**Kick-off: electric linear actuator for the loader bonnet**

Our compact wheel loader has a heavy tilting engine bonnet, and drivers now lift it by hand. We need a 12 V electric linear actuator that raises it, lowers it and keeps it where it stops. Plan for 10,000 a year, at a factory cost of no more than €90 each.

**Work**
- Travel of 102 mm, within 3 mm; the linkage fixes this.
- Moves 2,000 N in either direction, with a full stroke in 11 s or less.
- Holds 4,000 N, push or pull, with the power off, without damage or creep.
- Never pushes or pulls with more than 3,300 N, even if the bonnet jams. The linkage bends above that.
- Drivers will hold the switch on at the end of travel. This must do no harm.
- Runs for at most one minute in five.

**Fits**
- Two parallel 12.7 mm pins in forks 30 mm wide. The fork floor is 20 mm from the pin's centre, and the cheeks end 15 mm past it on the other side. The forks keep both ends from turning, but take no more than 10 N m of twist about the line of thrust.
- Retracted, the pin centres are no more than 310 mm apart.
- The body fits a cross-section of 170 x 90 mm.
- No more than 4.5 kg, because one person fits it overhead.
- Free play between the pins under 1 mm when new, or the bonnet rattles.

**Supply**
- Two wires from a centre-off reversing switch, on a 15 A fuse. There is no control unit. The plug has 6.3 mm blades.

**Environment**
- -25 to +65 °C, with rain, mud and hose splash, but never under water. No servicing for life.

Processes and suppliers are open. Please come back with a layout, the sums behind it and an honest list of what remains to be proved.

## Design

## What the bonnet asks

I design for 2,220 N moving and 4,450 N standing, about a tenth over the brief. The cases are:

- a loaded stroke in either direction
- a standing push or pull at any position
- a jam in mid-stroke
- the motor running on against either end of travel

## Fitting 102 mm of travel between the pins

Screw, nut, rod and tube take 186 mm from the rod's eye to the gearbox face. The motor takes 104 mm. In line, that leaves 20 mm of the 310 for gears, thrust bearings and rear eye. So the motor stands beside the tube, 76.8 mm from the screw.

| Choice | Taken | Rejected, and why |
|---|---|---|
| Motor | beside the tube | in line: too long |
| Screw | trapezoidal, Tr16x3 | ball screw: 4,000 N turns it back with 4,000 x 3 mm/(2π) x 0.9 = 1.7 N m, so it needs a brake, which the €90 won't easily carry |
| Lead | 3 mm | 4 mm: needs a thread friction of 0.088 to hold, against 0.064 |
| Gears | two stages, 57/11 x 54/14 = 20 | one stage: an 11-tooth, module 1 pinion needs a 220 mm wheel in a 170 mm space |
| End of travel and jams | slipping clutch | limit switches: they stop the ends of travel but not a jam, so a force limit is needed anyway |
| Gearbox | die-cast aluminium | cast iron: 2.6 times the weight at equal walls |

## Holding without a brake

The lead angle is atan(3/(π x 14.5)) = 3.8°. The thread holds while friction exceeds tan 3.8° x cos 15° = 0.064. The price is efficiency: at a friction of 0.15, only 30% of the work reaches the rod.

At that friction, 2,220 N takes 2,220 x 7.25 mm x 0.224 = 3.6 N m at the screw. Through 20:1 gears at 90%, the motor gives 0.20 N m. I choose a motor rated 0.28 N m at 4,400 rpm, so the rod moves at 4,400/20/60 x 3 = 11 mm/s or a little faster.

## One clutch for jams and both stops

Six balls in the output gear sit in shallow seats in a hub keyed to the screw. Four disc springs press them there, with an estimated 400 N. The clutch is set on a torque rig to slip at 4.2 N m. It protects the brackets as well, because the forks react this torque.

The stops are plain faces. Retracted, the nut's skirt lands on the gearbox. Extended, the nut presses a plastic ring against a washer at the screw's tip. The clutch then clicks until the driver lets go. The thread alone needs about 0.4 of the stopping torque to come free.

## Carrying the thrust

A push goes from nut to screw, through the outer thrust bearing into the front housing, and over the joint to the rear mount's 43 mm collar. A pull goes through the screw's rear nut, the clutch hub and the inner bearing, then through four M5 bolts and the rear mount's nut.

At 4,450 N:

- Rod at its threads, 28/24 mm: 4,450/163 = 27 MPa.
- Screw at its 8.9 mm rear relief, in pull: 4,450/62 = 72 MPa.
- Housing bolts: 4,450/(4 x 14.2) = 78 MPa, before preload.
- Buckling, taking the screw's 12.4 mm neck over all 383.5 mm between the extended pins: about 16 kN.

The bearings are 12 x 26 x 9 mm. The first wheel's teeth pass 0.55 mm from the inner one, so the next size, 28 mm across, would touch.

The nut's skirt reaches back over the outer bearing, which shortens the unit. At full stroke the guide on the nut and the one in the tube's mouth still span over 52 mm.

## Keeping mud out and grease in

A double-lip wiper closes the tube's mouth. O-rings close the tube's foot, the motor face and the rear mount, and a gasket closes the housing joint. A 3 mm hole joins the air in the tube to that in the gearbox, so the stroke draws on both volumes and needs no breather.

## Materials and processes at 10,000 a year

| Piece | Material | Process and what it asks |
|---|---|---|
| Two housings | aluminium A380 | die-cast, then milled; 3.2 mm walls, draft, and in the front one ribs from hub to walls |
| Housing gasket | fibre gasket paper, 0.5 mm | steel-rule die; 3.3 mm wide along the walls |
| Cover tube | mild steel, 50.8 x 2.1 mm | drawn tube, bored at the mouth, foot flared and coined, painted |
| Holder plate | mild steel, 5 mm | blanked; bolt holes drilled, being close to the edge |
| Rear mount, rod end | steel C45 | turned, cross-drilled, painted; thread reliefs |
| Rod | stainless 304 tube | bought ground, threaded inside |
| Drive screw | steel C45 | turned, thread rolled, keyway milled; a neck at each end of the thread, where the rolls run out |
| Drive nut | phosphor bronze | turned from bar, flats milled |
| Three guides | acetal | moulded; gates kept off sliding and seating faces |
| Wiper | polyurethane | moulded; lips that strip off the steel |
| Four gear pieces | sintered steel | pressed and hardened; straight teeth, few levels |
| Clutch hub | 16MnCr5 | turned, broached, case-hardened, bore ground |
| Pressure plates | 16MnCr5 | blanked, case-hardened, ground |

The cost aim favours pressed gears and cast housings, which leave little to machine.

**Bought:** motor with thermal cut-out and leads, thrust bearings, bushes, disc springs, balls, support pin, key, O-rings, circlip, fasteners and connector.

## Building it from the front housing

1. Press the bush, support pin and dowels into the front housing. Fit the motor and its pinion.
2. On the bench, build up screw, nut, nut guide, tip guide, rod and rod end. Tighten the rod's joints to 40 N m, over nine times the clutch torque.
3. Pass the screw, with collar and outer bearing, through the housing. Add the inner bearing, key, intermediate gear and preset clutch.
4. Run up the screw's rear nut until the bearings have no play.
5. Fit the gasket and the rear housing with its mount.
6. Slide the cover tube over the rod and bolt through.

## Check against the brief

| Target | Result | Verdict |
|---|---|---|
| Travel 102 ± 3 mm | 146 - 44 = 102 mm between stop faces | met |
| 2,000 N, stroke within 11 s | 102/11 = 9.3 s | met on the motor's rating; clutch's spread to be measured |
| Hold 4,000 N unpowered | steel sections above; thread holds down to a friction of 0.064 | castings and creep under vibration to be tested |
| No more than 3,300 N | 2,590 N at a thread friction of 0.15; 3,020 N at 0.12 | **missed on a slick thread**, below about 0.105 |
| Switch held on | clutch slips at both ends | wear to be tested |
| One minute in five | 20%, on a motor rated for 25% | met on the rating; heating at +65 °C to be tested |
| 12.7 mm pins, 30 mm forks | 12.8 mm holes; ends 28 and 25.4 mm across; they reach at most 10.5 mm past the pin, with the fork floor at 20 mm; 19.5 mm from pin to nearest face behind it, with the cheeks ending at 15 mm | met |
| Twist up to 10 N m | 4.2 N m | met |
| Pins up to 310 mm apart | 281.5 mm | met |
| Section 170 x 90 mm | 151.3 x 78 mm | met |
| 4.5 kg | about 3.7 kg, estimated | to be weighed |
| Play under 1 mm | thread 0.17 + pins 0.2 = 0.37 mm | met when new |
| 15 A | 0.20 N m at about 4,600 rpm is 96 W, so the motor must be 53% efficient; with the clutch slipping, 0.233 N m at about 4,500 rpm is 110 W and needs 61% | to be tested |
| Two wires, no control unit, 6.3 mm blades | two leads from the motor to a 2-way plug with 6.3 mm blades | met |
| Weather, -25 to +65 °C | grease good from -30 °C | to be tested |
| No servicing for life | greased once, at assembly | not shown: the buyer must give the number of strokes, then wear is tested over them |
| €90 | | not costed; needs quotes at 10,000 a year |

Two weak spots must be mended before release; the model has no prop for the bonnet:

- **Release force follows thread friction.** At 4.9 N m the clutch would let 3,530 N through at a friction of 0.12, 230 N too much. It is therefore set at 4.2 N m, which gives 4.2/(7.25 mm x 0.192) = 3,020 N at 0.12 and 4.2/(7.25 mm x 0.266) = 2,180 N at 0.19. Below about 0.105 it still passes 3,300 N, so the greased thread's friction must be measured. So must the clutch's spread, new and worn, because a tenth over 4.2 N m gives 3,320 N at 0.12, and a tenth under gives 1,960 N at 0.19, too little to move 2,000 N. Nut and grease must be chosen to keep friction between 0.12 and 0.19, and the clutch must stay between 3.9 and 4.5 N m. If they can't, a limiter that works on thrust has to replace it.
- **Holding rests on friction alone**, mostly the thread's, with a little from the bearings, gears and motor. If it creeps or a part breaks, the bonnet comes down on whoever is under it, so the loader needs a mechanical prop, sized for the bonnet's weight plus the actuator's pull. This need is missed so far: the bonnet's weight, the prop's footing on the loader and the way it locks have to be worked out with the loader's designers.

Trade-offs I accept:

- **The clutch clicks at every held stop**, since there are no limit switches.
- **The extended stop drags the tip washer in the unscrewing sense.** Its self-locking nut is therefore tightened to 20 N m.
- **Unpinned, the rod turns with the screw**, so the unit can't be run loose.

design.py (build123d, millimetres) builds the pieces and their assembly, and ends with product, the parts list, where each made piece names the folder of its shop programs. Its other words: bodies: what moves as one, the first standing still; joins: how the copies of a body hold; joints: a tree, each at 0 in the pose drawn; stops: copies that meet at the end of a range; couples: gears, screws, belts and cables; cables: drawn only; order: each copy with the way it comes from, and how far; show: about six seconds of the product at work; stands: false if it is held, hung or bolted down; mounted: what a wall, door or bench holds; part_of: the larger machine; carries: the load of its use; yearly: how many are made in a year; spec: the ratings, loads, sizes and flows of such a product; lead: screwed in along its way. Part 1 of 2:

FILE: design.py
"""Electric linear actuator: 12 V, 2220 N, 102 mm stroke, 20:1 gears, ball clutch and Tr16x3 screw.

Each piece is drawn with z along the screw, toward the rear, and the motor on its -x side.
Names in _Z are stations along the screw, from the gearbox's front face. Profiles are (diameter, z).
"""
from math import acos, cos, pi, radians, sin, sqrt, tan

from build123d import *


STROKE = 102
PIN_HOLE = 12.8  # both mounts take 12.7 mm (1/2 inch) clevis pins

# Gears as (module, teeth, profile shift, addendum): 57/11 x 54/14 = 20
PINION, WHEEL = (1, 11, 0.4, 0.9), (1, 57, -0.4, 1)
LAY_PINION, OUTPUT = (1.25, 14, 0.4, 1), (1.25, 54, -0.4, 0.9)
PRESSURE_ANGLE, THINNING, OPENING = 20, 0.05, 0.15  # thinned teeth and opened centres give 0.2 of backlash
LAY_X = -OUTPUT[0] * (LAY_PINION[1] + OUTPUT[1]) / 2 - OPENING
MOTOR_X = LAY_X - WHEEL[0] * (PINION[1] + WHEEL[1]) / 2 - OPENING

# Gearbox, outside: a chamfered square head round the screw, a round-ended lobe behind the motor
HEAD_HALF, HEAD_FLAT, HEAD_SIDE, HEAD_CORNER, LOBE_R = 39, 30, 26, 5, 35.5
FRONT_Z, JOINT_Z, LOBE_Z, BOSS_Z = 19, 19.5, 63, 70
FRONT_BAND, REAR_BAND = 7.5, 13  # the bands of less draft beside the joint
BAND_DRAFT, OUTER_DRAFT = 0.75, 1.5
CONE_TIP_Z, BOSS_D, EDGE_R = 92.5, 47, 3  # the 45 degree cone, and the boss that ends it
FACET = Plane((-36, 34, LOBE_Z), z_dir=(0.58, 0.6, 0.55))  # bevels the lobe toward the cone
# Gearbox, inside
WALL, FLOOR, INNER_DRAFT, ROOT_R = 3.2, 4, 1.5, 1.2
HUB_D, HUB_Z, RIB, RIB_Z, PAD_D, PAD_Z = 26, 13, 3.5, 10, 64, 6.5
AIR_D, AIR_SPOT = 3, (0, 20)  # joins the tube's air to the gearbox's, so that a stroke draws only 0.1 bar
LAY_BOSS_D, LAY_BOSS_Z, LUG_D = 15, 12, 10.5
SEAT_Z, HEX_AF, HEX_Z, PILOT_D = 63.5, 24, 66.5, 22
BOLT_SPOTS = [(x, y) for x in (26.3, -26.3) for y in (31, -31)]
DOWEL_SPOTS = [BOLT_SPOTS[0], BOLT_SPOTS[3]]  # hollow dowels round two of the bolts
REAR_SCREW_SPOT, REAR_SCREW_Z, COUNTERBORE_D = (MOTOR_X - 27, 0), 57.5, 9.5
M5, M5_CLEAR, M5_CORE, FRONT_TAPPED, REAR_TAPPED, REAR_DRILLED = 5, 5.5, 4.2, 13, 22, 24.5
DOWEL_D, DOWEL_L, DOWEL_DEPTH, DOWEL_SOCKET, SLIP = 7, 10, 6, 8, 0.05
LAY_PIN_D, LAY_PIN_L, LAY_PIN_Z, LAY_SEAT_D, LAY_SOCKET = 8, 40, 3.5, 7.98, 8
CORD, GLAND_DEPTH, GLAND_WIDTH = 2, 1.55, 3  # face grooves for 2 mm O-rings
TUBE_RING, MOTOR_RING, MOUNT_RING = 54, 56, 34
GASKET_T, GASKET_WEB = JOINT_Z - FRONT_Z, 3.3

# Motor, with its M5 through-bolts
MOTOR_D, CAN_L, END_PLATE_T, END_BOSS_D, END_BOSS_H = 63.5, 91, 4.5, 22, 8.5
STUD_Y, STUD_Z, GROMMET_Y = 24, 12, 15
SPIGOT_D, SHAFT_D, SHAFT_END_D, SHAFT_FLAT, PINION_Z, PINION_W = 22, 8, 6, 2.3, 13.5, 8
LEAD_D, BLADE_Y = 2.6, 4.2
STUD_SPOTS = [(MOTOR_X, STUD_Y), (MOTOR_X, -STUD_Y)]

# Cover tube, drawn over a mandrel to 0.15 on its bore, and holder plate
TUBE_D, TUBE_WALL, TUBE_L = 50.8, 2.1, 164
TUBE_BORE = TUBE_D - 2 * TUBE_WALL
FLARE_D, FLARE_T, FLARE_R, NIP = 62, 1.8, 1, 0.1  # coined flat, it stands NIP out of its seat, and the plate bears on it with about 3.5 kN
SEAL_D, SEAL_W, GUIDE_END, BEAD_D, BEAD_Z = 47.2, 7, 18, 47.8, 14  # from the mouth: the wiper, then the guide, each snapped into a groove
SEAL_BEAD_D, SEAL_BEAD_Z, SEAL_BEAD_W, SEAL_WEB, LIP_D, SCRAPER_L = 48.4, 3, 2.5, 2.5, 27.2, 2.5
PLATE_T, PLATE_INSET, PLATE_EDGE_X = 5, 1.5, -32.5
PLATE_HOLE = TUBE_D + 2 * FLARE_R + 0.2  # clears the flare's bend
BOLT_L = 45

# Drive screw and nut: Tr16x3 to ISO 2904; at a lead angle of 3.8 degrees it holds its load down to a friction of 0.064
SCREW_D, LEAD, ROOT_D, NUT_MINOR, NUT_MAJOR, GROOVE_TIP, FLANK = 16, 3, 12.5, 13, 16.5, 1.05, 15
JOURNAL_D, TAIL_D, NECK_D, NECK_L, SHOULDER_L, PLAY = 12, 8, 12.4, 5, 3, 0.03
BUSH_D, BUSH_L, TAIL_BUSH_D, TAIL_BUSH_L, BUSH_PRESS = 16, 12, 12, 8, 0.04
BEARING_H, COLLAR_D, COLLAR_T = 9, 25, 3
SHOULDER_Z = -BEARING_H - COLLAR_T
END_THREAD, END_PITCH, END_RELIEF_D, END_RELIEF_L, END_NUT_D, END_NUT_H = 10, 0.75, 8.9, 1.5, 18, 5.2  # a lock nut on each end of the screw; the relief is narrower than the tip washer
TIP_THREAD_L, TAIL_THREAD_L = 9.5, 8  # two full turns stand beyond each nut's locking ring
KEY_W, KEY_L, KEY_Z, KEY_SUNK, KEY_CLEAR = 4, 20, 35, 2.5, 1.8  # DIN 6885
KEYWAY_W = KEY_W + SLIP  # D10 in the hub, which slides over the key
NUT_L, NUT_D, NUT_SHOULDER_Z, NUT_AF, NUT_FLATS_L = 44, 30, -24, 27, 7
RIM_D, RIM_L, SKIRT_BORE, SKIRT_L = 32, 2, 27, 13  # the nut's skirt reaches back over the thrust bearing, and carries the nut guide
NUT_GUIDE_D, NUT_GUIDE_L, GUIDE_WALL, GUIDE_HOLE = TUBE_BORE - 0.4, 12, 2.2, 2.5  # at full stroke it and the rod guide span 52
CIRCLIP_T, CIRCLIP_SLOT, CIRCLIP_GROOVE_D = 1.5, 1.6, 28.6  # DIN 471
CIRCLIP_Z = -RIM_L - NUT_GUIDE_L - 0.2 - CIRCLIP_SLOT
# The stops are faces: retracted, the skirt lands on the housing; extended, the nut presses the tip guide on its washer.
# The clutch then slips, and the nut comes free with 0.3 to 0.7 of that torque
TIP_GUIDE_D, TIP_GUIDE_L, TIP_WASHER_T, TAIL_Z = 21.3, 4, 2, 68
GATE_FLAT = 0.6  # on the tip guide's rim, it keeps the gate's vestige off the rod's bore
TIP_WASHER_Z = -NUT_L - STROKE - TIP_GUIDE_L
TIP_Z = TIP_WASHER_Z - TIP_THREAD_L
CLIP_T, CLIP_SLOT, CATCH_PLAY = 0.7, 0.8, 0.3
PINION_CLIP_Z = PINION_Z + PINION_W + CATCH_PLAY

# Rod, of drawn and ground tube (h9, the bore within 0.15), and mounts
ROD_D, ROD_BORE, ROD_FRONT_Z, ROD_END_L, ROD_EYE = 28, 22, -176, 20, 10
ROD_L = NUT_SHOULDER_Z - ROD_FRONT_Z
ROD_THREAD, FINE_PITCH, ROD_TAPPED, ROD_END_SPIGOT = 24, 1.5, (15, 24), 12  # 5 and 10 turns engage, and bear 5 times the static load
STUD_D, STUD_END_Z, MOUNT_EYE_Z, FLANGE_D, FLANGE_Z = 25.4, 106, 95.5, 43, 76
KM_THREAD, KM_PITCH, KM_D, KM_H = 20, 1, 32, 6  # the KM4 nuts on the mount and the clutch
SHANK_Z, TAIL_SEAT_L, TAIL_BUSH_SUNK = 57, 12.5, 2  # the bush is sunk to clear the screw's end thread

# Intermediate gear
WASHER_T, WHEEL_W, LAY_L, FLOAT, LAY_HUB_D, LAY_HUB_L = 2, 6, 20, 0.7, 26, 10
WHEEL_BORE, WHEEL_SEAT_L, WHEEL_PRESS, LEAD_IN_L, POCKET_PLAY = 12, 4.5, 0.015, 1, 0.05  # the pinion's teeth find the wheel's pocket before its spigot is pressed home
LAY_TEETH_L = LAY_L - WHEEL_SEAT_L
LAY_Z = LAY_BOSS_Z + WASHER_T
REAR_LAY_BOSS_Z = LAY_Z + LAY_L + FLOAT + WASHER_T

# Clutch: four disc springs in series, 0.8 preloaded, press with 400 N, and with 500 N as the balls reach the seats' rims.
# Greased (friction 0.1) it lets go at 4.2 N m; 2220 N takes 3.1 to 3.6 N m at a thread friction of 0.12 to 0.15
CLUTCH_Z = HUB_Z + BEARING_H
CLUTCH_D, CLUTCH_FLANGE, SLEEVE_D, CLUTCH_L, SETTING_THREAD_L = 38, 3.5, KM_THREAD, 28, 8
SLOT_W, SLOT_FLOOR, SLOT_START, TAB_PLAY, LOCK_WASHER_T = 4, 8, 9, 0.2, 1  # takes the tabs of both plates and of the MB4 lock washer
BALL_D, BALLS, BALL_R, BALL_SEAT_D, BALL_SEAT_ANGLE = 6, 6, 15, 3.5, 140
BALL_SEAT_DEPTH = BALL_SEAT_D / 2 / tan(radians(BALL_SEAT_ANGLE / 2))
OUTPUT_W, OUTPUT_WEB, RECESS_D, PRESSURE_D, PRESSURE_T = 8, 5.2, 46, 43, 1.8
DISCS, DISC_D, DISC_BORE, DISC_T, DISC_FITTED = 4, 40, 20.4, 1, 2.09  # 2.3 high when free; the stack stands on its outer edges
OUTPUT_Z = CLUTCH_Z + CLUTCH_FLANGE + 0.1
BALL_Z = CLUTCH_Z + CLUTCH_FLANGE - BALL_SEAT_DEPTH + BALL_D / 2 / sin(radians(BALL_SEAT_ANGLE / 2))
DISC_Z = BALL_Z + BALL_D / 2 + PRESSURE_T
LOCK_WASHER_Z = DISC_Z + DISCS * DISC_FITTED + PRESSURE_T
TAIL_NUT_Z = CLUTCH_Z + CLUTCH_L

UP = (Align.CENTER, Align.CENTER, Align.MIN)
DOWN = (Align.CENTER, Align.CENTER, Align.MAX)


def section(*profile):
    """The half section of a round piece, ready to revolve."""
    return Face(Wire.make_polygon([(d / 2, 0, z) for d, z in profile]))


def level(z, spots=((0, 0),)):
    return Locations(*[(x, y, z) for x, y in spots])


def ring(outside, bore, height):
    with BuildPart() as part:
        Cylinder(outside / 2, height, align=UP)
        Hole(bore / 2)
    return part.part


# ---------------------------------------------------------------- housings

def head_outline(inset=0):
    step = HEAD_HALF - HEAD_FLAT
    half = [(HEAD_HALF, HEAD_SIDE), (HEAD_FLAT, HEAD_HALF), (-HEAD_FLAT, HEAD_HALF), (-HEAD_HALF, HEAD_HALF - step)]
    with BuildSketch() as outline:
        Polygon(*half, *[(x, -y) for x, y in reversed(half)], align=None)
        fillet(outline.vertices(), HEAD_CORNER)
        if inset:
            offset(amount=-inset)
    return outline.sketch


def lobe_outline(inset=0):
    with BuildSketch() as outline:
        with BuildLine():
            r = LOBE_R - inset
            Polyline((MOTOR_X, -r), (0, -r), (0, r), (MOTOR_X, r))
            ThreePointArc((MOTOR_X, r), (MOTOR_X - r, 0), (MOTOR_X, -r))
        make_face()
    return outline.sketch


def drafted(outline, z, *stages):
    """An outline at z, extruded through stages of (length, draft); a negative length goes forward."""
    way = 1 if stages[0][0] > 0 else -1
    with BuildPart() as body:
        face = (Pos(0, 0, z) * outline).face()
        for length, draft in stages:
            face = face if face.normal_at().Z * way > 0 else -face
            extrude(face, abs(length), taper=draft)
            face = body.faces().sort_by(Axis.Z)[-1 if way > 0 else 0]
    return body.part


def post(d, top, foot):
    """A cast boss, d across at its top, that widens toward its foot."""
    return Solid.revolve(section((0, top), (d, top), (d + 2 * abs(top - foot) * tan(radians(INNER_DRAFT)), foot), (0, foot)), 360, Axis.Z)


def lugs():
    """The outlines of the screw bosses, each drawn out into the nearest wall."""
    ways = [(x, 2 * y) if x > 0 else (0, y) for x, y in BOLT_SPOTS] + [(-1, 0)]
    with BuildSketch() as outlines:
        for spot, way in zip(BOLT_SPOTS + [REAR_SCREW_SPOT], ways):
            SlotCenterPoint(Vector(spot) + Vector(way).normalized() * LUG_D, spot, LUG_D)
    return outlines.faces()


def gland(bore, z):
    """The groove for an O-ring of that bore in a face at z."""
    middle = bore + CORD
    return Pos(0, 0, z - GLAND_DEPTH) * ring(middle + GLAND_WIDTH, middle - GLAND_WIDTH, 2 * GLAND_DEPTH)


def front_casting():
    with BuildPart() as room:
        for outline in (head_outline(WALL), lobe_outline(WALL)):
            add(drafted(outline, FRONT_Z, (FLOOR - FRONT_Z, INNER_DRAFT)))
        fillet(room.edges().group_by(Axis.Z)[0], ROOT_R)
        for lug in lugs():
            add(drafted(lug, FRONT_Z, (-FRONT_Z, -INNER_DRAFT)), mode=Mode.SUBTRACT)
        with Locations((LAY_X, 0)):
            add(post(LAY_BOSS_D, LAY_BOSS_Z, 0), mode=Mode.SUBTRACT)
        add([post(HUB_D, HUB_Z, 0), post(PAD_D, PAD_Z, 0)], mode=Mode.SUBTRACT)
        for end in map(Vector, BOLT_SPOTS + [(HEAD_HALF, 0), (LAY_X, 0)]):  # ribs carry the thrust from the hub to the walls
            with BuildSketch(Plane((0, 0, FLOOR), x_dir=end)):
                Rectangle(end.length, RIB, align=(Align.MIN, Align.CENTER))
            extrude(amount=RIB_Z - FLOOR, taper=2 * INNER_DRAFT, mode=Mode.SUBTRACT)
    with BuildPart() as casting:
        for outline in (head_outline(), lobe_outline()):
            add(drafted(outline, FRONT_Z, (-FRONT_BAND, BAND_DRAFT), (FRONT_BAND - FRONT_Z, OUTER_DRAFT)))
        add(room.part, mode=Mode.SUBTRACT)
    return casting.part


SEAT_DEPTH = FLARE_T - NIP
FLARE_SEAT = (FLARE_D + 0.3, TUBE_BORE - 0.6, SEAT_DEPTH)


def make_front_housing():
    with BuildPart() as housing:
        add(front_casting())
        Hole(BUSH_D / 2)
        add(ring(*FLARE_SEAT), mode=Mode.SUBTRACT)
        add(gland(TUBE_RING, SEAT_DEPTH), mode=Mode.SUBTRACT)
        with Locations(AIR_SPOT):
            Hole(AIR_D / 2)
        with Locations((MOTOR_X, 0)):
            Hole(SPIGOT_D / 2)
            add(gland(MOTOR_RING, 0), mode=Mode.SUBTRACT)
        with Locations(BOLT_SPOTS + STUD_SPOTS):
            Hole(M5_CLEAR / 2)
        with level(LAY_PIN_Z - 0.5, [(LAY_X, 0)]):
            Cylinder(LAY_SEAT_D / 2, LAY_BOSS_Z, align=UP, mode=Mode.SUBTRACT)
        with level(FRONT_Z, DOWEL_SPOTS):
            Hole(DOWEL_D / 2, DOWEL_DEPTH + 0.5)
        with level(FRONT_Z, [REAR_SCREW_SPOT]):
            Hole(M5 / 2, FRONT_TAPPED)
    return housing.part


def rear_form(inset, head_end, *stages):
    """The rear housing's outside, or with an inset the room in it."""
    lobe_end, edge_r = LOBE_Z - inset, ROOT_R if inset else EDGE_R
    tip = CONE_TIP_Z - 1.8 * inset  # the cone carries the thrust, and is thicker than the walls
    with BuildPart() as head:
        add(drafted(head_outline(inset), JOINT_Z, *stages))
        revolve(section((0, 0), (2 * tip, 0), (2 * (tip - head_end), head_end), (0, head_end)), Axis.Z, mode=Mode.INTERSECT)
        cone = max(head.faces().filter_by(GeomType.CONE), key=lambda f: f.area)
        fillet([e for e in cone.edges() if e.geom_type != GeomType.LINE and e.center().Z < head_end - 1], edge_r)
    with BuildPart() as lobe:
        add(drafted(lobe_outline(inset), JOINT_Z, *stages))
        split(bisect_by=Plane.XY.offset(lobe_end), keep=Keep.BOTTOM)
        fillet(lobe.faces().sort_by(Axis.Z)[-1].edges().sort_by(Axis.X)[:-1], edge_r)
        split(bisect_by=Plane.XZ, keep=Keep.BOTTOM)
        split(bisect_by=FACET.offset(-inset), keep=Keep.BOTTOM)
        mirror(about=Plane.XZ)
        split(bisect_by=Plane.YZ.offset(-16), keep=Keep.BOTTOM)
        add(head.part)
    return lobe.part


def rear_casting():
    depth = BOSS_Z - JOINT_Z
    with BuildPart() as room:
        add(rear_form(WALL, SEAT_Z, (depth, INNER_DRAFT)))
        for lug in lugs():
            add(drafted(lug, JOINT_Z, (depth, -INNER_DRAFT)), mode=Mode.SUBTRACT)
        with Locations((LAY_X, 0)):
            add(post(LAY_BOSS_D, REAR_LAY_BOSS_Z, BOSS_Z), mode=Mode.SUBTRACT)
    with BuildPart() as casting:
        add(rear_form(0, BOSS_Z - 1, (REAR_BAND, BAND_DRAFT), (depth - REAR_BAND, OUTER_DRAFT)))
        add(post(BOSS_D, BOSS_Z, SEAT_Z))
        add(room.part, mode=Mode.SUBTRACT)
        with BuildSketch(Plane.XY.offset(HEX_Z)):  # the pocket that keeps the mount from turning
            RegularPolygon(HEX_AF / 2 + 0.1, 6, major_radius=False)
        extrude(amount=BOSS_Z - HEX_Z, taper=-INNER_DRAFT, mode=Mode.SUBTRACT)
        with Locations((LAY_X, 0)):  # the boss is cored behind the support pin
            add(post(LAY_PIN_D - 2.5, LOBE_Z - FLOOR, REAR_LAY_BOSS_Z), mode=Mode.SUBTRACT)
    return casting.part


def make_rear_housing():
    with BuildPart() as housing:
        add(rear_casting())
        Hole(PILOT_D / 2)
        add(gland(MOUNT_RING, BOSS_Z), mode=Mode.SUBTRACT)
        with level(JOINT_Z, BOLT_SPOTS):
            Hole(M5_CORE / 2, REAR_DRILLED)
            Hole(M5 / 2, REAR_TAPPED)
            Hole((DOWEL_D + SLIP) / 2, DOWEL_SOCKET)
        with level(REAR_LAY_BOSS_Z, [(LAY_X, 0)]):
            Hole((LAY_PIN_D + SLIP) / 2, LAY_SOCKET)
        with level(LOBE_Z, [REAR_SCREW_SPOT]):
            CounterBoreHole(M5_CLEAR / 2, COUNTERBORE_D / 2, LOBE_Z - REAR_SCREW_Z)
    return housing.part


def gasket_outline():
    with BuildSketch() as window:
        add([head_outline(GASKET_WEB), lobe_outline(GASKET_WEB)])
        add(lugs(), mode=Mode.SUBTRACT)
    with BuildSketch() as outline:
        add([head_outline(), lobe_outline()])
        add(max(window.faces(), key=lambda f: f.area), mode=Mode.SUBTRACT)
        with Locations(BOLT_SPOTS + [REAR_SCREW_SPOT]):
            Circle(M5_CLEAR / 2, mode=Mode.SUBTRACT)
        with Locations(DOWEL_SPOTS):
            Circle(DOWEL_D / 2 + 0.1, mode=Mode.SUBTRACT)
    return outline.sketch


def make_gasket():
    with BuildPart() as gasket:
        extrude(gasket_outline(), GASKET_T)
    return gasket.part


MOUNT_SHANK = [(KM_THREAD - 1.4, SHANK_Z), (KM_THREAD, SHANK_Z + 0.7), (KM_THREAD, SEAT_Z + 1), (PILOT_D - SLIP, SEAT_Z + 1), (PILOT_D - SLIP, HEX_Z + 0.3),
               (HEX_AF + 3, HEX_Z + 0.3), (HEX_AF + 3, BOSS_Z), (FLANGE_D, BOSS_Z)]
MOUNT_STUD = [(STUD_D - 2, STUD_END_Z), (STUD_D, STUD_END_Z - 1), (STUD_D, FLANGE_Z), (FLANGE_D - 9, FLANGE_Z), (FLANGE_D, BOSS_Z + 2)]
MOUNT_RELIEF = (KM_THREAD - 1.4, SEAT_Z - 1, 2)


def make_rear_mount():
    with BuildPart() as mount:
        revolve(section((0, SHANK_Z), *MOUNT_SHANK, *reversed(MOUNT_STUD), (0, STUD_END_Z)), Axis.Z)
        with BuildSketch(Plane.XY.offset(HEX_Z)):
            Circle(FLANGE_D / 2)
            RegularPolygon(HEX_AF / 2, 6, major_radius=False, mode=Mode.SUBTRACT)
        extrude(amount=BOSS_Z - HEX_Z, mode=Mode.SUBTRACT)
        relief_d, relief_z, relief_l = MOUNT_RELIEF
        with level(relief_z):
            add(ring(PILOT_D, relief_d, relief_l), mode=Mode.SUBTRACT)
        with level(SHANK_Z):
            Hole(TAIL_BUSH_D / 2, TAIL_SEAT_L)
        with Locations(Plane.YZ * Pos(0, MOUNT_EYE_Z)):
            Cylinder(PIN_HOLE / 2, FLANGE_D, mode=Mode.SUBTRACT)
    return mount.part


# ---------------------------------------------------------------- cover tube

def plate_outline():
    with BuildSketch() as outline:
        add(head_outline(PLATE_INSET))
        split(bisect_by=Plane.YZ.offset(PLATE_EDGE_X))  # clears the motor
        Circle(PLATE_HOLE / 2, mode=Mode.SUBTRACT)
    return outline.sketch


def make_holder_plate():
    with BuildPart() as plate:
        extrude(plate_outline(), PLATE_T)
        with Locations(BOLT_SPOTS):
            Hole(M5_CLEAR / 2)
    return plate.part


TUBE_GROOVES = [(SEAL_BEAD_D, SEAL_BEAD_Z, SEAL_BEAD_Z + SEAL_BEAD_W), (BEAD_D + 0.2, BEAD_Z - CATCH_PLAY, GUIDE_END)]

def tube_blank(foot):
    """The tube before its foot is flared."""
    with BuildPart() as tube:
        revolve(section((TUBE_D, foot), (TUBE_D, 0.4 - TUBE_L), (TUBE_D - 0.8, -TUBE_L), (SEAL_D + 0.8, -TUBE_L), (SEAL_D, 1 - TUBE_L),
                        (SEAL_D, GUIDE_END - TUBE_L), (TUBE_BORE, GUIDE_END - TUBE_L), (TUBE_BORE, foot)), Axis.Z)
        for d, start, end in TUBE_GROOVES:
            with level(start - TUBE_L):
                Cylinder(d / 2, end - start, align=UP, mode=Mode.SUBTRACT)
    return tube.part

def make_cover_tube():
    with BuildPart() as tube:
        add(tube_blank(-NIP))
        with level(-NIP):
            add(ring(FLARE_D, TUBE_BORE, FLARE_T))
        for d, radius in ((TUBE_D, FLARE_R), (TUBE_BORE, FLARE_R + FLARE_T)):
            fillet(tube.edges().filter_by(GeomType.CIRCLE).filter_by(lambda e: abs(2 * e.radius - d) < 0.01).sort_by(Axis.Z)[-1], radius)
    return tube.part


def make_wiper_seal():
    """One lip points out and scrapes the rod, and suction draws it tighter; the other points in and keeps the grease."""
    outside, waist = SEAL_D + 0.4, ROD_D + 0.6
    with BuildPart() as seal:
        revolve(section((outside - 0.1, 0), (outside, SEAL_BEAD_Z), (SEAL_BEAD_D, SEAL_BEAD_Z), (SEAL_BEAD_D, SEAL_BEAD_Z + 1), (outside, SEAL_BEAD_Z + SEAL_BEAD_W), (SEAL_D - 0.4, SEAL_W),
                        (SEAL_D - 5, SEAL_W), (SEAL_D - 6, SEAL_WEB), (ROD_D + 6, SEAL_WEB), (LIP_D + 2.6, SEAL_W - 1), (LIP_D, SEAL_W - 1.5), (waist, SEAL_WEB), (waist, 0),
                        (LIP_D, -SCRAPER_L), (LIP_D + 1.4, -SCRAPER_L), (ROD_D + 6, 0)), Axis.Z)
    return seal.part


GUIDE_BORE, GUIDE_Z, GUIDE_WEB_Z = ROD_D + 0.3, SEAL_W + CATCH_PLAY, 10


def make_rod_guide():
    with BuildPart() as guide:
        revolve(section((GUIDE_BORE, GUIDE_Z), (SEAL_D - 0.1, GUIDE_Z), (SEAL_D + 0.06, BEAD_Z), (BEAD_D, BEAD_Z), (BEAD_D, BEAD_Z + 1), (SEAL_D, GUIDE_END),
                        (SEAL_D - 3.6, GUIDE_END), (SEAL_D - 4, GUIDE_WEB_Z), (ROD_D + 5.4, GUIDE_WEB_Z), (ROD_D + 5, GUIDE_END), (ROD_D + 1.5, GUIDE_END),
                        (GUIDE_BORE + 0.2, GUIDE_END - 1)), Axis.Z)
    return guide.part


# ---------------------------------------------------------------- screw and rod

def thread_grooves(floor_d, mouth_d, start, turns):
    """Turns of a right-hand trapezoidal groove; the first is centred on +x at z = start."""
    half = GROOVE_TIP / 2
    flare = half + abs(mouth_d - floor_d) / 2 * tan(radians(FLANK))
    turn = sweep(section((floor_d, -half), (mouth_d, -flare), (mouth_d, flare), (floor_d, half)), Helix(LEAD, LEAD, floor_d / 2), is_frenet=True)
    return [Pos(0, 0, start + i * LEAD) * turn for i in range(turns)]


THREAD_Z = (TIP_WASHER_Z + TIP_GUIDE_L + CATCH_PLAY, SHOULDER_Z - SHOULDER_L - NECK_L)
JOURNAL_END_Z, TAIL_THREAD_Z = TAIL_NUT_Z - END_RELIEF_L, TAIL_NUT_Z + TAIL_THREAD_L
END_RELIEFS_Z = (TIP_WASHER_Z - END_RELIEF_L, JOURNAL_END_Z)
SCREW_TIP = [(END_THREAD - 1.2, TIP_Z), (END_THREAD, TIP_Z + 0.6), (END_THREAD, TIP_WASHER_Z), (NECK_D, TIP_WASHER_Z), (NECK_D, THREAD_Z[0]), (SCREW_D - 2, THREAD_Z[0]), (SCREW_D, THREAD_Z[0] + 1)]
SCREW_NECK = [(SCREW_D, THREAD_Z[1]), (NECK_D, THREAD_Z[1]), (NECK_D, SHOULDER_Z - SHOULDER_L), (SCREW_D, SHOULDER_Z - SHOULDER_L)]
SCREW_TAIL = [(TAIL_D - 1, TAIL_Z), (TAIL_D - PLAY, TAIL_Z - 0.5), (TAIL_D - PLAY, TAIL_THREAD_Z), (END_THREAD - 1.2, TAIL_THREAD_Z), (END_THREAD, TAIL_THREAD_Z - 0.6), (END_THREAD, JOURNAL_END_Z),
              (JOURNAL_D - 1, JOURNAL_END_Z), (JOURNAL_D - PLAY, JOURNAL_END_Z - 0.5), (JOURNAL_D - PLAY, SHOULDER_Z), (SCREW_D, SHOULDER_Z)]
SCREW_TURNS, NUT_TURNS = 43, 11
GROOVE_Z, NUT_GROOVE_Z = -49 * LEAD, -15.5 * LEAD  # where the threads' grooves start, half a turn apart
KEY_AT = Location(Plane((JOURNAL_D / 2 - KEY_SUNK, 0, KEY_Z), x_dir=(0, 0, 1), z_dir=(1, 0, 0)))


def make_drive_screw():
    grooves = thread_grooves(ROOT_D, SCREW_D + 1, GROOVE_Z, SCREW_TURNS)
    with BuildPart() as screw:
        revolve(section((0, TIP_Z), *SCREW_TIP, *SCREW_NECK, *reversed(SCREW_TAIL), (0, TAIL_Z)), Axis.Z)
        for groove in grooves:
            add(groove, mode=Mode.SUBTRACT)
        for z in END_RELIEFS_Z:
            with level(z):
                add(ring(SCREW_D, END_RELIEF_D, END_RELIEF_L), mode=Mode.SUBTRACT)
        with BuildSketch(Plane(KEY_AT)):
            SlotOverall(KEY_L, KEY_W)
        extrude(amount=KEY_W, mode=Mode.SUBTRACT)
    return screw.part


RELIEF_D, RELIEF_L = ROD_THREAD - 2.2, 3
NUT_OUTSIDE = [(RELIEF_D, -NUT_L), (ROD_THREAD, 1.1 - NUT_L), (ROD_THREAD, NUT_SHOULDER_Z), (NUT_D - 1, NUT_SHOULDER_Z), (NUT_D, NUT_SHOULDER_Z + 0.5), (NUT_D, -RIM_L), (RIM_D, -RIM_L), (RIM_D, 0)]
MOUTH_D, MOUTH_L = NUT_MAJOR + 0.5, 2  # the thread is countersunk at both ends
NUT_INSIDE = [(SKIRT_BORE, 0), (SKIRT_BORE, -SKIRT_L), (MOUTH_D, -SKIRT_L), (MOUTH_D, -SKIRT_L - SHOULDER_L), (NUT_MINOR, -SKIRT_L - SHOULDER_L - MOUTH_L)]
NUT_MOUTH = [(MOUTH_D, -NUT_L), (NUT_MINOR, MOUTH_L - NUT_L)]
NUT_GROOVES = [(RELIEF_D, NUT_SHOULDER_Z - RELIEF_L, RELIEF_L), (CIRCLIP_GROOVE_D, CIRCLIP_Z, CIRCLIP_SLOT)]


def make_drive_nut():
    grooves = thread_grooves(NUT_MAJOR, NUT_MINOR - 1, NUT_GROOVE_Z, NUT_TURNS)
    with BuildPart() as nut:
        revolve(section(*NUT_OUTSIDE, *NUT_INSIDE, *reversed(NUT_MOUTH)), Axis.Z)
        for d, z, width in NUT_GROOVES:
            with level(z):
                add(ring(RIM_D, d, width), mode=Mode.SUBTRACT)
        with level(NUT_SHOULDER_Z), PolarLocations(NUT_AF / 2, 2):  # spanner flats
            Box(NUT_D, NUT_D, NUT_FLATS_L, align=(Align.MIN, Align.CENTER, Align.MIN), mode=Mode.SUBTRACT)
        for groove in grooves:
            add(groove, mode=Mode.SUBTRACT)
    return nut.part


def make_nut_guide():
    bore, outside, draft = NUT_D + 0.1, NUT_GUIDE_D, 0.25
    inner, outer = bore + 2 * GUIDE_WALL, outside - 2 * GUIDE_WALL
    with BuildPart() as guide:
        revolve(section((bore, 0), (outside, 0), (outside - draft, NUT_GUIDE_L), (outer, NUT_GUIDE_L), (outer - draft, GUIDE_WALL),
                        (inner + draft, GUIDE_WALL), (inner, NUT_GUIDE_L), (bore + draft, NUT_GUIDE_L)), Axis.Z)
        with PolarLocations((bore + outside) / 4, 4, 45):  # let the air through
            Hole(GUIDE_HOLE / 2)
    return guide.part


def make_rod():
    with BuildPart() as rod:
        add(ring(ROD_D, ROD_BORE, ROD_L))
        chamfer(rod.edges().filter_by(GeomType.CIRCLE).group_by(SortBy.RADIUS)[-1], 0.4)
        for end, depth in zip((0, ROD_L), ROD_TAPPED):
            with level(end):
                Hole(ROD_THREAD / 2, depth)
    return rod.part


ROD_END_SHANK = [(RELIEF_D, ROD_END_SPIGOT), (ROD_THREAD, ROD_END_SPIGOT - 1.1), (ROD_THREAD, 0), (ROD_D - 0.8, 0), (ROD_D, -0.4)]
ROD_END_NOSE = [(ROD_D - 2.4, -ROD_END_L), (ROD_D, 1.2 - ROD_END_L)]


def make_rod_end():
    with BuildPart() as end:
        revolve(section((0, ROD_END_SPIGOT), *ROD_END_SHANK, *reversed(ROD_END_NOSE), (0, -ROD_END_L)), Axis.Z)
        add(ring(ROD_D, RELIEF_D, RELIEF_L), mode=Mode.SUBTRACT)
        with Locations(Plane.YZ * Pos(0, -ROD_EYE)):
            Cylinder(PIN_HOLE / 2, 2 * ROD_D, mode=Mode.SUBTRACT)
    return end.part


def make_tip_guide():
    bore = NECK_D + 0.2
    with BuildPart() as guide:
        revolve(section((bore, 0), (TIP_GUIDE_D - 0.1, 0), (TIP_GUIDE_D, TIP_GUIDE_L), (bore + 0.1, TIP_GUIDE_L)), Axis.Z)
        split(bisect_by=Plane((TIP_GUIDE_D / 2 - GATE_FLAT, 0, TIP_GUIDE_L), z_dir=(1, 0, -tan(radians(INNER_DRAFT)))), keep=Keep.BOTTOM)
    return guide.part


# ---------------------------------------------------------------- gears and clutch

def gear_outline(module, teeth, shift, addendum):
    """Involute teeth with round roots; one tooth points along +x."""
    alpha, pitch_r = radians(PRESSURE_ANGLE), module * teeth / 2
    base_r, tip_r, root_r = pitch_r * cos(alpha), pitch_r + module * (addendum + shift), pitch_r - module * (1.25 - shift)
    thickness = module * (pi / 2 + 2 * shift * tan(alpha)) - THINNING
    foot_r = max(base_r, root_r + 0.25 * module)

    def flank(r, angle, side):
        roll = acos(base_r / r)
        return polar(r, angle + side * (thickness / 2 / pitch_r + tan(alpha) - alpha - tan(roll) + roll))

    def polar(r, angle):
        return r * cos(angle), r * sin(angle)

    radii, step, edges = (foot_r, (foot_r + tip_r) / 2, tip_r), 2 * pi / teeth, []
    for angle in (i * step for i in range(teeth)):
        rise, fall = ([flank(r, angle, side) for r in radii] for side in (-1, 1))
        gap = fall[0], polar(root_r, angle + step / 2), flank(foot_r, angle + step, -1)
        edges += [Edge.make_three_point_arc(*arc) for arc in (rise, (rise[2], polar(tip_r, angle), fall[2]), fall[::-1], gap)]
    return Face(Wire(edges))


def flatted(play=0):
    """The section of the motor shaft's end."""
    with BuildSketch() as outline:
        Circle((SHAFT_END_D - play) / 2)
        split(bisect_by=Plane.YZ.offset(SHAFT_FLAT - play / 2), keep=Keep.BOTTOM)
    return outline.sketch


def make_pinion():
    with BuildPart() as pinion:
        extrude(gear_outline(*PINION), PINION_W)
        extrude(flatted(), PINION_W, mode=Mode.SUBTRACT)
    return pinion.part


def lay_pinion_outline():
    return Rot(0, 0, 180 / LAY_PINION[1]) * gear_outline(*LAY_PINION)


def key_pocket():
    return offset(lay_pinion_outline(), POCKET_PLAY, kind=Kind.INTERSECTION, mode=Mode.PRIVATE)


def make_intermediate_gear():
    with BuildPart() as gear:
        extrude(gear_outline(*WHEEL), WHEEL_W)
        Cylinder(LAY_HUB_D / 2, LAY_HUB_L, align=UP)
        extrude(Pos(0, 0, WHEEL_SEAT_L) * key_pocket(), LAY_HUB_L, mode=Mode.SUBTRACT)
        Hole(WHEEL_BORE / 2)
    return gear.part


LAY_SPIGOT = [(WHEEL_BORE + WHEEL_PRESS, LAY_TEETH_L, LAY_L - LEAD_IN_L), (WHEEL_BORE - SLIP, LAY_L - LEAD_IN_L, LAY_L)]


def make_intermediate_pinion():
    """Its oil-filled pores feed the hard support pin."""
    with BuildPart() as pinion:
        extrude(lay_pinion_outline(), LAY_TEETH_L)
        for d, start, end in LAY_SPIGOT:
            with level(start):
                Cylinder(d / 2, end - start, align=UP)
        Hole((LAY_PIN_D + SLIP) / 2)
    return pinion.part


def make_output_gear():
    with BuildPart() as gear:
        extrude(gear_outline(*OUTPUT), OUTPUT_W)
        with level(OUTPUT_WEB):
            Cylinder(RECESS_D / 2, OUTPUT_W, align=UP, mode=Mode.SUBTRACT)
        Hole(SLEEVE_D / 2 + 0.1)
        with PolarLocations(BALL_R, BALLS):
            Hole(BALL_D / 2 + 0.1)
    return gear.part


CLUTCH_OUTSIDE = [(SLEEVE_D - 1.4, CLUTCH_L), (SLEEVE_D, CLUTCH_L - 0.7), (SLEEVE_D, CLUTCH_FLANGE), (CLUTCH_D, CLUTCH_FLANGE), (CLUTCH_D, 0)]


def make_clutch_hub():
    with BuildPart() as hub:
        revolve(section(*CLUTCH_OUTSIDE, (JOURNAL_D, 0), (JOURNAL_D, CLUTCH_L)), Axis.Z)
        with level(CLUTCH_FLANGE), PolarLocations(BALL_R, BALLS):
            Cone(0, BALL_SEAT_D / 2, BALL_SEAT_DEPTH, align=DOWN, mode=Mode.SUBTRACT)
        Box(JOURNAL_D / 2 + KEY_CLEAR, KEYWAY_W, CLUTCH_L, align=(Align.MIN, Align.CENTER, Align.MIN), mode=Mode.SUBTRACT)
        with BuildSketch(Plane.YZ.offset(-SLOT_FLOOR)):
            SlotCenterPoint((0, CLUTCH_L), (0, SLOT_START), SLOT_W)
        extrude(amount=-SLEEVE_D, mode=Mode.SUBTRACT)
    return hub.part


def tabbed_bore():
    """Slides on the hub's sleeve, with a tab in its slot."""
    with BuildSketch() as bore:
        Circle((SLEEVE_D + TAB_PLAY) / 2)
        with Locations((-SLOT_FLOOR - TAB_PLAY, 0)):
            Rectangle(SLOT_W, SLOT_W - TAB_PLAY, align=(Align.MAX, Align.CENTER), mode=Mode.SUBTRACT)
        fillet(bore.vertices().filter_by(lambda v: v.X < 0), 0.3)
    return bore.sketch


def make_pressure_plate():
    with BuildPart() as plate:
        Cylinder(PRESSURE_D / 2, PRESSURE_T, align=UP)
        extrude(tabbed_bore(), PRESSURE_T, mode=Mode.SUBTRACT)
    return plate.part


# ---------------------------------------------------------------- bought parts

def make_motor_can():
    with BuildPart() as can:
        Cylinder(MOTOR_D / 2, CAN_L, align=DOWN)
        Cylinder((SPIGOT_D - SLIP) / 2, FLOOR - 1, align=UP)
        Hole(SHAFT_D / 2 + PLAY, CAN_L - 10)
        with Locations((0, STUD_Y), (0, -STUD_Y)):
            Hole(M5_CLEAR / 2)
    return can.part


def make_motor_end_plate():
    with BuildPart() as plate:
        Cylinder(MOTOR_D / 2, END_PLATE_T, align=DOWN)
        Cylinder(END_BOSS_D / 2, END_PLATE_T + END_BOSS_H, align=DOWN)
        fillet(plate.edges().filter_by(GeomType.CIRCLE).filter_by(lambda e: e.center().Z < 0), 1.2)
        with Locations((0, STUD_Y), (0, -STUD_Y)):
            Hole(M5_CLEAR / 2)
    return plate.part


def make_motor_shaft():
    with BuildPart() as shaft:
        with level(PINION_Z):
            Cylinder(SHAFT_D / 2, CAN_L - 2, align=DOWN)
        extrude(Pos(0, 0, PINION_Z) * flatted(SLIP), PINION_W + 2.5)
        with level(PINION_CLIP_Z):
            add(ring(SHAFT_D, 4, CLIP_SLOT), mode=Mode.SUBTRACT)
    return shaft.part


def make_grommet():
    with BuildPart() as grommet:
        with BuildSketch():
            SlotOverall(13, 6)
        extrude(amount=-3)
    return grommet.part


def hexagon(across, height, bore=0):
    with BuildPart() as part:
        with BuildSketch():
            RegularPolygon(across / 2, 6, major_radius=False)
        extrude(amount=height)
        cut = 0.06 * across
        revolve(section((bore, 0), (across, 0), (1.2 * across, cut), (1.2 * across, height - cut), (across, height), (bore, height)), Axis.Z, mode=Mode.INTERSECT)
    return part.part


def make_flange_bolt(length, flange=11.8, head=5.4):
    with BuildPart() as bolt:
        add(hexagon(8, head))
        revolve(section((0, 1.8), (8, 1.8), (flange, 1), (flange, 0), (M5, 0), (M5, 0.6 - length), (M5 - 1.2, -length), (0, -length)), Axis.Z)
    return bolt.part


def make_cap_screw(length):
    with BuildPart() as screw:
        revolve(section((0, 5), (7.7, 5), (8.5, 4.5), (8.5, 0), (M5, 0), (M5, 0.6 - length), (M5 - 1.2, -length), (0, -length)), Axis.Z)
        with BuildSketch(Plane.XY.offset(5)):
            RegularPolygon(2, 6, major_radius=False)
        extrude(amount=-2.75, mode=Mode.SUBTRACT)
    return screw.part


def make_motor_nut():
    with BuildPart() as nut:
        add(hexagon(8, 4.7, M5))
        revolve(section((M5, 4.7), (7.5, 4.7), (6.4, 6.2), (M5, 6.2)), Axis.Z)
    return nut.part


def slotted_nut(outside, bore, height, slot):
    with BuildPart() as nut:
        add(ring(outside, bore, height))
        with PolarLocations(outside / 2, 4):
            Box(4, slot, height, align=UP, mode=Mode.SUBTRACT)
    return nut.part


def make_lock_washer():
    """One of its eleven outer tabs is bent up into a slot of the setting nut."""
    width, root = SLOT_W - TAB_PLAY, KM_D / 2 - 2
    with BuildPart() as washer:
        with BuildSketch():
            Circle(root - 1)
            with PolarLocations(0, 11):
                Rectangle(18, width, align=(Align.MIN, Align.CENTER))
            split(bisect_by=Plane.YZ.offset(root + 1.2), keep=Keep.BOTTOM)
            add(tabbed_bore(), mode=Mode.SUBTRACT)
        extrude(amount=LOCK_WASHER_T)
        with Locations((root + 0.2, 0)):
            Box(LOCK_WASHER_T, width, 4, align=(Align.MIN, Align.CENTER, Align.MIN))
    return washer.part


def make_support_pin():
    with BuildPart() as pin:
        Cylinder(LAY_PIN_D / 2 + 0.005, LAY_PIN_L, align=UP)  # m6
        chamfer(pin.edges().filter_by(GeomType.CIRCLE), 0.8)
    return pin.part


def make_key():
    with BuildPart() as key:
        with BuildSketch():
            SlotOverall(KEY_L, KEY_W)
        extrude(amount=KEY_W)
        chamfer(key.faces().sort_by(Axis.Z)[0].edges() + key.faces().sort_by(Axis.Z)[-1].edges(), 0.2)
    return key.part


def make_circlip(width=3.5, lug=5, lug_w=4, gap=4.2, hole=2):
    inner, across = CIRCLIP_GROOVE_D / 2, (gap + lug_w) / 2
    with BuildPart() as clip:
        with BuildSketch() as flat:
            with Locations((0, 0.2 * width)):
                Circle(inner + 0.8 * width)
            with Locations((-across, -0.6 * inner), (across, -0.6 * inner)):
                Rectangle(lug_w, inner + lug, align=(Align.CENTER, Align.MAX))
            Circle(inner + lug, mode=Mode.INTERSECT)
            Circle(inner, mode=Mode.SUBTRACT)
            Rectangle(gap, inner + 2 * lug, align=(Align.CENTER, Align.MAX), mode=Mode.SUBTRACT)
            fillet(flat.vertices(), 0.15 * width)
            with Locations([(x, -sqrt((inner + lug - hole) ** 2 - across ** 2)) for x in (-across, across)]):
                Circle(hole / 2, mode=Mode.SUBTRACT)
        extrude(amount=CIRCLIP_T)
    return clip.part


def make_e_clip(groove, outside):
    with BuildPart() as clip:
        add(ring(outside, groove, CLIP_T))
        Box(outside, 0.85 * groove, CLIP_T, align=(Align.MAX, Align.CENTER, Align.MIN), mode=Mode.SUBTRACT)
    return clip.part


def make_o_ring(bore):
    return Torus((bore + CORD) / 2, CORD / 2)


def make_disc_spring():
    with BuildPart() as disc:
        revolve(section((DISC_D, 0), (DISC_D, DISC_T), (DISC_BORE, DISC_FITTED), (DISC_BORE, DISC_FITTED - DISC_T)), Axis.Z)
    return disc.part


RACE_BORE = 12  # bore of the shaft washer
RACE_OD = 26  # outside diameter of the housing washer
RACE_H = 9  # height
RACE_HB = 13  # bore of the housing washer, clear of the shaft
RACE_R = 0.3  # smallest corner radius of the washers
RACE_BALL = 4.762  # ball diameter
RACE_N = 11  # balls


def race_helper(bore, outside):
    with BuildPart() as washer:
        Cylinder(outside / 2, (RACE_H - 0.55 * RACE_BALL) / 2, align=(Align.CENTER, Align.CENTER, Align.MIN))
        Cylinder(bore / 2, RACE_H, mode=Mode.SUBTRACT)
        fillet(washer.edges().filter_by(GeomType.CIRCLE).group_by(Axis.Z)[0], RACE_R)
        with Locations((0, 0, RACE_H / 2 + 0.02 * RACE_BALL - 0.02)):
            Torus((RACE_BORE + RACE_OD) / 4, 0.52 * RACE_BALL, mode=Mode.SUBTRACT)  # the groove that the balls run in
    return washer.part


def make_race_housing_washer():
    return race_helper(RACE_HB, RACE_OD)


def make_race_balls():
    with BuildPart() as balls:
        Cylinder((RACE_BORE + RACE_OD) / 4 + 0.58 * RACE_BALL, 0.35 * RACE_BALL)  # the cage
        Cylinder((RACE_BORE + RACE_OD) / 4 - 0.58 * RACE_BALL, RACE_H, mode=Mode.SUBTRACT)
        with PolarLocations((RACE_BORE + RACE_OD) / 4, RACE_N):
            Sphere(RACE_BALL / 2)
    return Pos(0, 0, RACE_H / 2) * balls.part

def make_race_shaft_washer():
    return Location((0, 0, RACE_H), (180, 0, 0)) * race_helper(RACE_BORE, RACE_OD - 0.2)

def make_connector():
    """Two 6.3 mm blades, one flat and one upright, in a stepped shroud with a latch loop; the leads enter at x = 0."""
    with BuildSketch(Plane.YZ) as shroud:
        Polygon((-10.5, -6), (10, -6), (10, 6.5), (1, 6.5), (1, 3), (-10.5, 3), align=None)
        fillet(shroud.vertices(), 1.5)
    with BuildPart() as plug:
        extrude(offset(shroud.sketch, -1, mode=Mode.PRIVATE), 11, dir=(1, 0, 0))
        extrude(Pos(11, 0, 0) * shroud.sketch, 17, dir=(1, 0, 0))
        extrude(Pos(14, 0, 0) * offset(shroud.sketch, -1.1, mode=Mode.PRIVATE), 14, dir=(1, 0, 0), mode=Mode.SUBTRACT)
        with Locations((18, -BLADE_Y, -1.5), Location((18, BLADE_Y + 1, 0), (90, 0, 0))):
            Box(10, 6.3, 0.8)
        with Locations((32, 5, 5.9)):
            Box(12, 10, 1.2)
            Box(6, 5.5, 1.2, mode=Mode.SUBTRACT)
    return plug.part


def make_tag():
    with BuildPart() as tag:
        with BuildSketch(Plane.YZ):
            with BuildLine():
                Polyline((-10.5, 2), (2, 2))
                ThreePointArc((2, 2), (4, 0), (2, -2))
                Polyline((2, -2), (-3, -2), (-3, -1.7), (2, -1.7))
                ThreePointArc((2, -1.7), (3.7, 0), (2, 1.7))
                Polyline((2, 1.7), (-10.5, 1.7), (-10.5, 2))
            make_face()
        extrude(amount=12, both=True)
        with BuildSketch(Plane.XY.offset(-2)):
            Polygon((-12, -3), (-6, -13), (17, -15.5), (12, -3), align=None)
        extrude(amount=0.3)
    return tag.part


# ---------------------------------------------------------------- the product

def point(z, x=0, y=0):
    return [z, x, HEAD_HALF + y]


def at(z, x=0, y=0):
    return Location(Plane(point(z, x, y), x_dir=(0, 1, 0), z_dir=(1, 0, 0)))


def copies(name, count):
    return [f"{name}-{i + 1}" for i in range(count)]


def made(folder, material, finish, **more):
    return {"folder": folder, "material": material, "finish": finish, **more}


def bought(name, material, finish, **more):
    return {"bought": name, "material": material, "finish": finish, **more}


def thread(male, d, pitch, z0, z1, spot=(0, 0)):
    return {"male": male, "d": d, "pitch": pitch, "from": [*spot, z0], "to": [*spot, z1]}


def put(*names, way=None, travel=30, grease=None):
    return {"put": list(names), **({"from": way, "travel": travel} if way else {}), **({"grease": f"{grease}: {GREASE}"} if grease else {})}


FLIP = Rot(180, 0, 0)
REAR, FORE, SIDE = [1, 0, 0], [-1, 0, 0], [0, 1, 0]
MOTOR_END_Z = -CAN_L - END_PLATE_T
CONNECTOR_AT = Location((-64, -34, 57), (0, 0, -6))
TAG_AT = Location((-131, -47, 51), (0, 0, 33))
RATIO = WHEEL[1] / PINION[1] * OUTPUT[1] / LAY_PINION[1]
MOTOR_RUN = STROKE / LEAD * 360 * RATIO
MOTOR = "permanent-magnet DC motor 63 x 96, 12 V 130 W, 4400 rpm at 0.28 N m, 25% duty, with thermal cut-out, leads and grommet"
BEARING = "thrust ball bearing 51101, 12 x 26 x 9"
KM_NUT = bought("slotted shaft nut KM4, M20x1, 32 x 6, DIN 981", "steel", "steel", grams=19, threads=[thread(False, KM_THREAD, KM_PITCH, 0, KM_H)])
GREASE = "lithium EP grease, NLGI 2, for -30 to 120 C"  # for life


def lead(finish, side, bend):
    """A 16 AWG lead from the motor's grommet, through the tag, to its blade in the connector."""
    stops = [(Location(point(MOTOR_END_Z - 3, MOTOR_X + 3.5 * side, GROMMET_Y), (0, 0, 180))), Location(bend, (0, 0, 175)),
             Location((-147.5 + side, -65, 50 + side), (0, 0, 95)), TAG_AT * Pos(-12, -LEAD_D / 2 * side, 0), TAG_AT * Pos(12, -LEAD_D / 2 * side, 0),
             Location((-92, -32.3, 55 - 1.4 * side), (0, 0, 9)), CONNECTOR_AT * Pos(0, BLADE_Y * side, 0)]
    return {"d": LEAD_D, "finish": finish, "through": [["frame", list(s.position), list(Plane(s).x_dir)] for s in stops]}


product = {
    "name": "Electric linear actuator",
    "yearly": 10000,
    "pieces": {
        "Front housing": made("front_housing", "aluminium A380", "aluminium A380", threads=[thread(False, M5, 0.8, FRONT_Z, FRONT_Z - FRONT_TAPPED, REAR_SCREW_SPOT)]),
        "Rear housing": made("rear_housing", "aluminium A380", "aluminium A380", threads=[thread(False, M5, 0.8, JOINT_Z + DOWEL_SOCKET, JOINT_Z + REAR_TAPPED, s) for s in BOLT_SPOTS]),
        "Housing gasket": made("gasket", "card", "dark grey card"),  # oil-proof fibre gasket paper, which bears the bolts' clamp
        "Rear mount": made("rear_mount", "steel C45", "black paint", threads=[thread(True, KM_THREAD, KM_PITCH, SHANK_Z, MOUNT_RELIEF[1])]),
        "Holder plate": made("holder_plate", "mild steel S235", "black paint"),
        "Cover tube": made("cover_tube", "mild steel S235", "black paint"),  # flared before it is painted and fitted
        "Rod guide": made("rod_guide", "acetal (POM)", "black plastic"),
        "Wiper seal": made("wiper_seal", "TPU", "black rubber"),
        "Drive screw": made("drive_screw", "steel C45", "steel C45",
                            threads=[thread(True, END_THREAD, END_PITCH, TIP_Z, END_RELIEFS_Z[0]), thread(True, END_THREAD, END_PITCH, TAIL_THREAD_Z, TAIL_NUT_Z)]),
        "Drive nut": made("drive_nut", "phosphor bronze", "phosphor bronze", threads=[thread(True, ROD_THREAD, FINE_PITCH, -NUT_L, NUT_SHOULDER_Z - RELIEF_L)]),
        "Nut guide": made("nut_guide", "acetal (POM)", "white plastic"),
        "Rod": made("rod", "stainless steel 304", "stainless steel 304",
                    threads=[thread(False, ROD_THREAD, FINE_PITCH, 0, ROD_TAPPED[0]), thread(False, ROD_THREAD, FINE_PITCH, ROD_L, ROD_L - ROD_TAPPED[1])]),
        "Rod end": made("rod_end", "steel C45", "black paint", threads=[thread(True, ROD_THREAD, FINE_PITCH, ROD_END_SPIGOT, RELIEF_L)]),
        "Tip guide": made("tip_guide", "acetal (POM)", "white plastic"),
        "Pinion": made("pinion", "sintered steel", "sintered steel"),
        "Intermediate gear": made("intermediate_gear", "sintered steel", "sintered steel"),
        "Intermediate pinion": made("intermediate_pinion", "sintered steel", "sintered steel"),
        "Output gear": made("output_gear", "sintered steel", "sintered steel"),
        "Clutch hub": made("clutch_hub", "case-hardening steel 16MnCr5", "steel", threads=[thread(True, KM_THREAD, KM_PITCH, CLUTCH_L, CLUTCH_L - SETTING_THREAD_L)]),
        "Pressure plate": made("pressure_plate", "case-hardening steel 16MnCr5", "steel"),
        "Motor": bought(MOTOR, "steel", "black paint", grams=1050),
        "Motor end plate": bought(MOTOR, "aluminium", "aluminium", grams=45),
        "Motor shaft": bought(MOTOR, "steel", "steel", grams=40),
        "Motor through-bolt": bought(MOTOR, "steel", "zinc steel", grams=18, threads=[thread(True, M5, 0.8, MOTOR_END_Z - 1, MOTOR_END_Z - STUD_Z)]),
        "Motor grommet": bought(MOTOR, "rubber", "black rubber", grams=1),
        "Connector": bought("2-way connector plug with 6.3 mm blade terminals, 30 A", "PA6", "black plastic", grams=6),
        "Tag": bought("wrap-round cable tag, 23 mm wide", "PET", "white plastic", grams=0.2, flexible=True),
        "Thrust bearing housing washer": bought(BEARING, "bearing steel 100Cr6", "ground steel", grams=8.1),
        "Thrust bearing balls": bought(BEARING, "bearing steel 100Cr6", "bright steel", grams=5.5),
        "Thrust bearing shaft washer": bought(BEARING, "bearing steel 100Cr6", "ground steel", grams=8.4),
        "Thrust collar": bought("washer ISO 8738 12 x 25 x 3", "steel", "steel", grams=9),
        "Screw bush": bought("sintered bronze bush 12 x 16 x 12", "sintered bronze", "bronze", grams=7),
        "Tail bush": bought("sintered bronze bush 8 x 12 x 8", "sintered bronze", "bronze", grams=3.3),
        "Support pin": bought("hardened dowel pin 8 m6 x 40, steel, ISO 8734", "hardened steel, 60 HRC", "ground steel", grams=16),
        "Key": bought("parallel key DIN6885 A 4 x 4 x 20, steel C45", "steel C45", "bright steel", grams=2.4),
        "Screw nut": bought("prevailing-torque locknut for shafts, all metal, M10x0.75, 18 x 5.2", "steel", "steel", grams=6, threads=[thread(False, END_THREAD, END_PITCH, 0, END_NUT_H)]),
        "Nut circlip": bought("shaft circlip DIN 471 30 x 1.5, groove 28.6 x 1.6", "spring steel", "blackened steel", grams=3.3),
        "Disc spring": bought("disc spring DIN 2093 C, 40 x 20.4 x 1, 1020 N", "spring steel 51CrV4", "blackened steel", grams=7.3),
        "Setting nut": KM_NUT,
        "Lock washer": bought("tab washer MB4, 20 x 36 x 1, DIN 5406", "steel", "steel", grams=3.5),
        "Mount nut": KM_NUT,
        "Housing bolt": bought("hex flange bolt M5 x 45, class 8.8, zinc plated, DIN 6921", "steel, class 8.8", "zinc steel", grams=7.5, threads=[thread(True, M5, 0.8, 16 - BOLT_L, -BOLT_L)]),
        "Clutch ball": {"bought": "BALL 6"},
        "Gear washer": bought("nylon thrust washer 8.4 x 24 x 2", "PA6", "white plastic", grams=0.9),
        "Dowel": bought("hollow dowel 7 x 5.4 x 10", "steel", "steel", grams=1.2),
        "Rear screw": {"bought": "ISO4762 M5x50", "finish": "zinc steel"},
        "Motor nut": {"bought": "ISO7040 M5"},
        "Pinion clip": {"bought": "DIN6799 4"},
        "Tip washer": {"bought": "ISO7089 M10"},
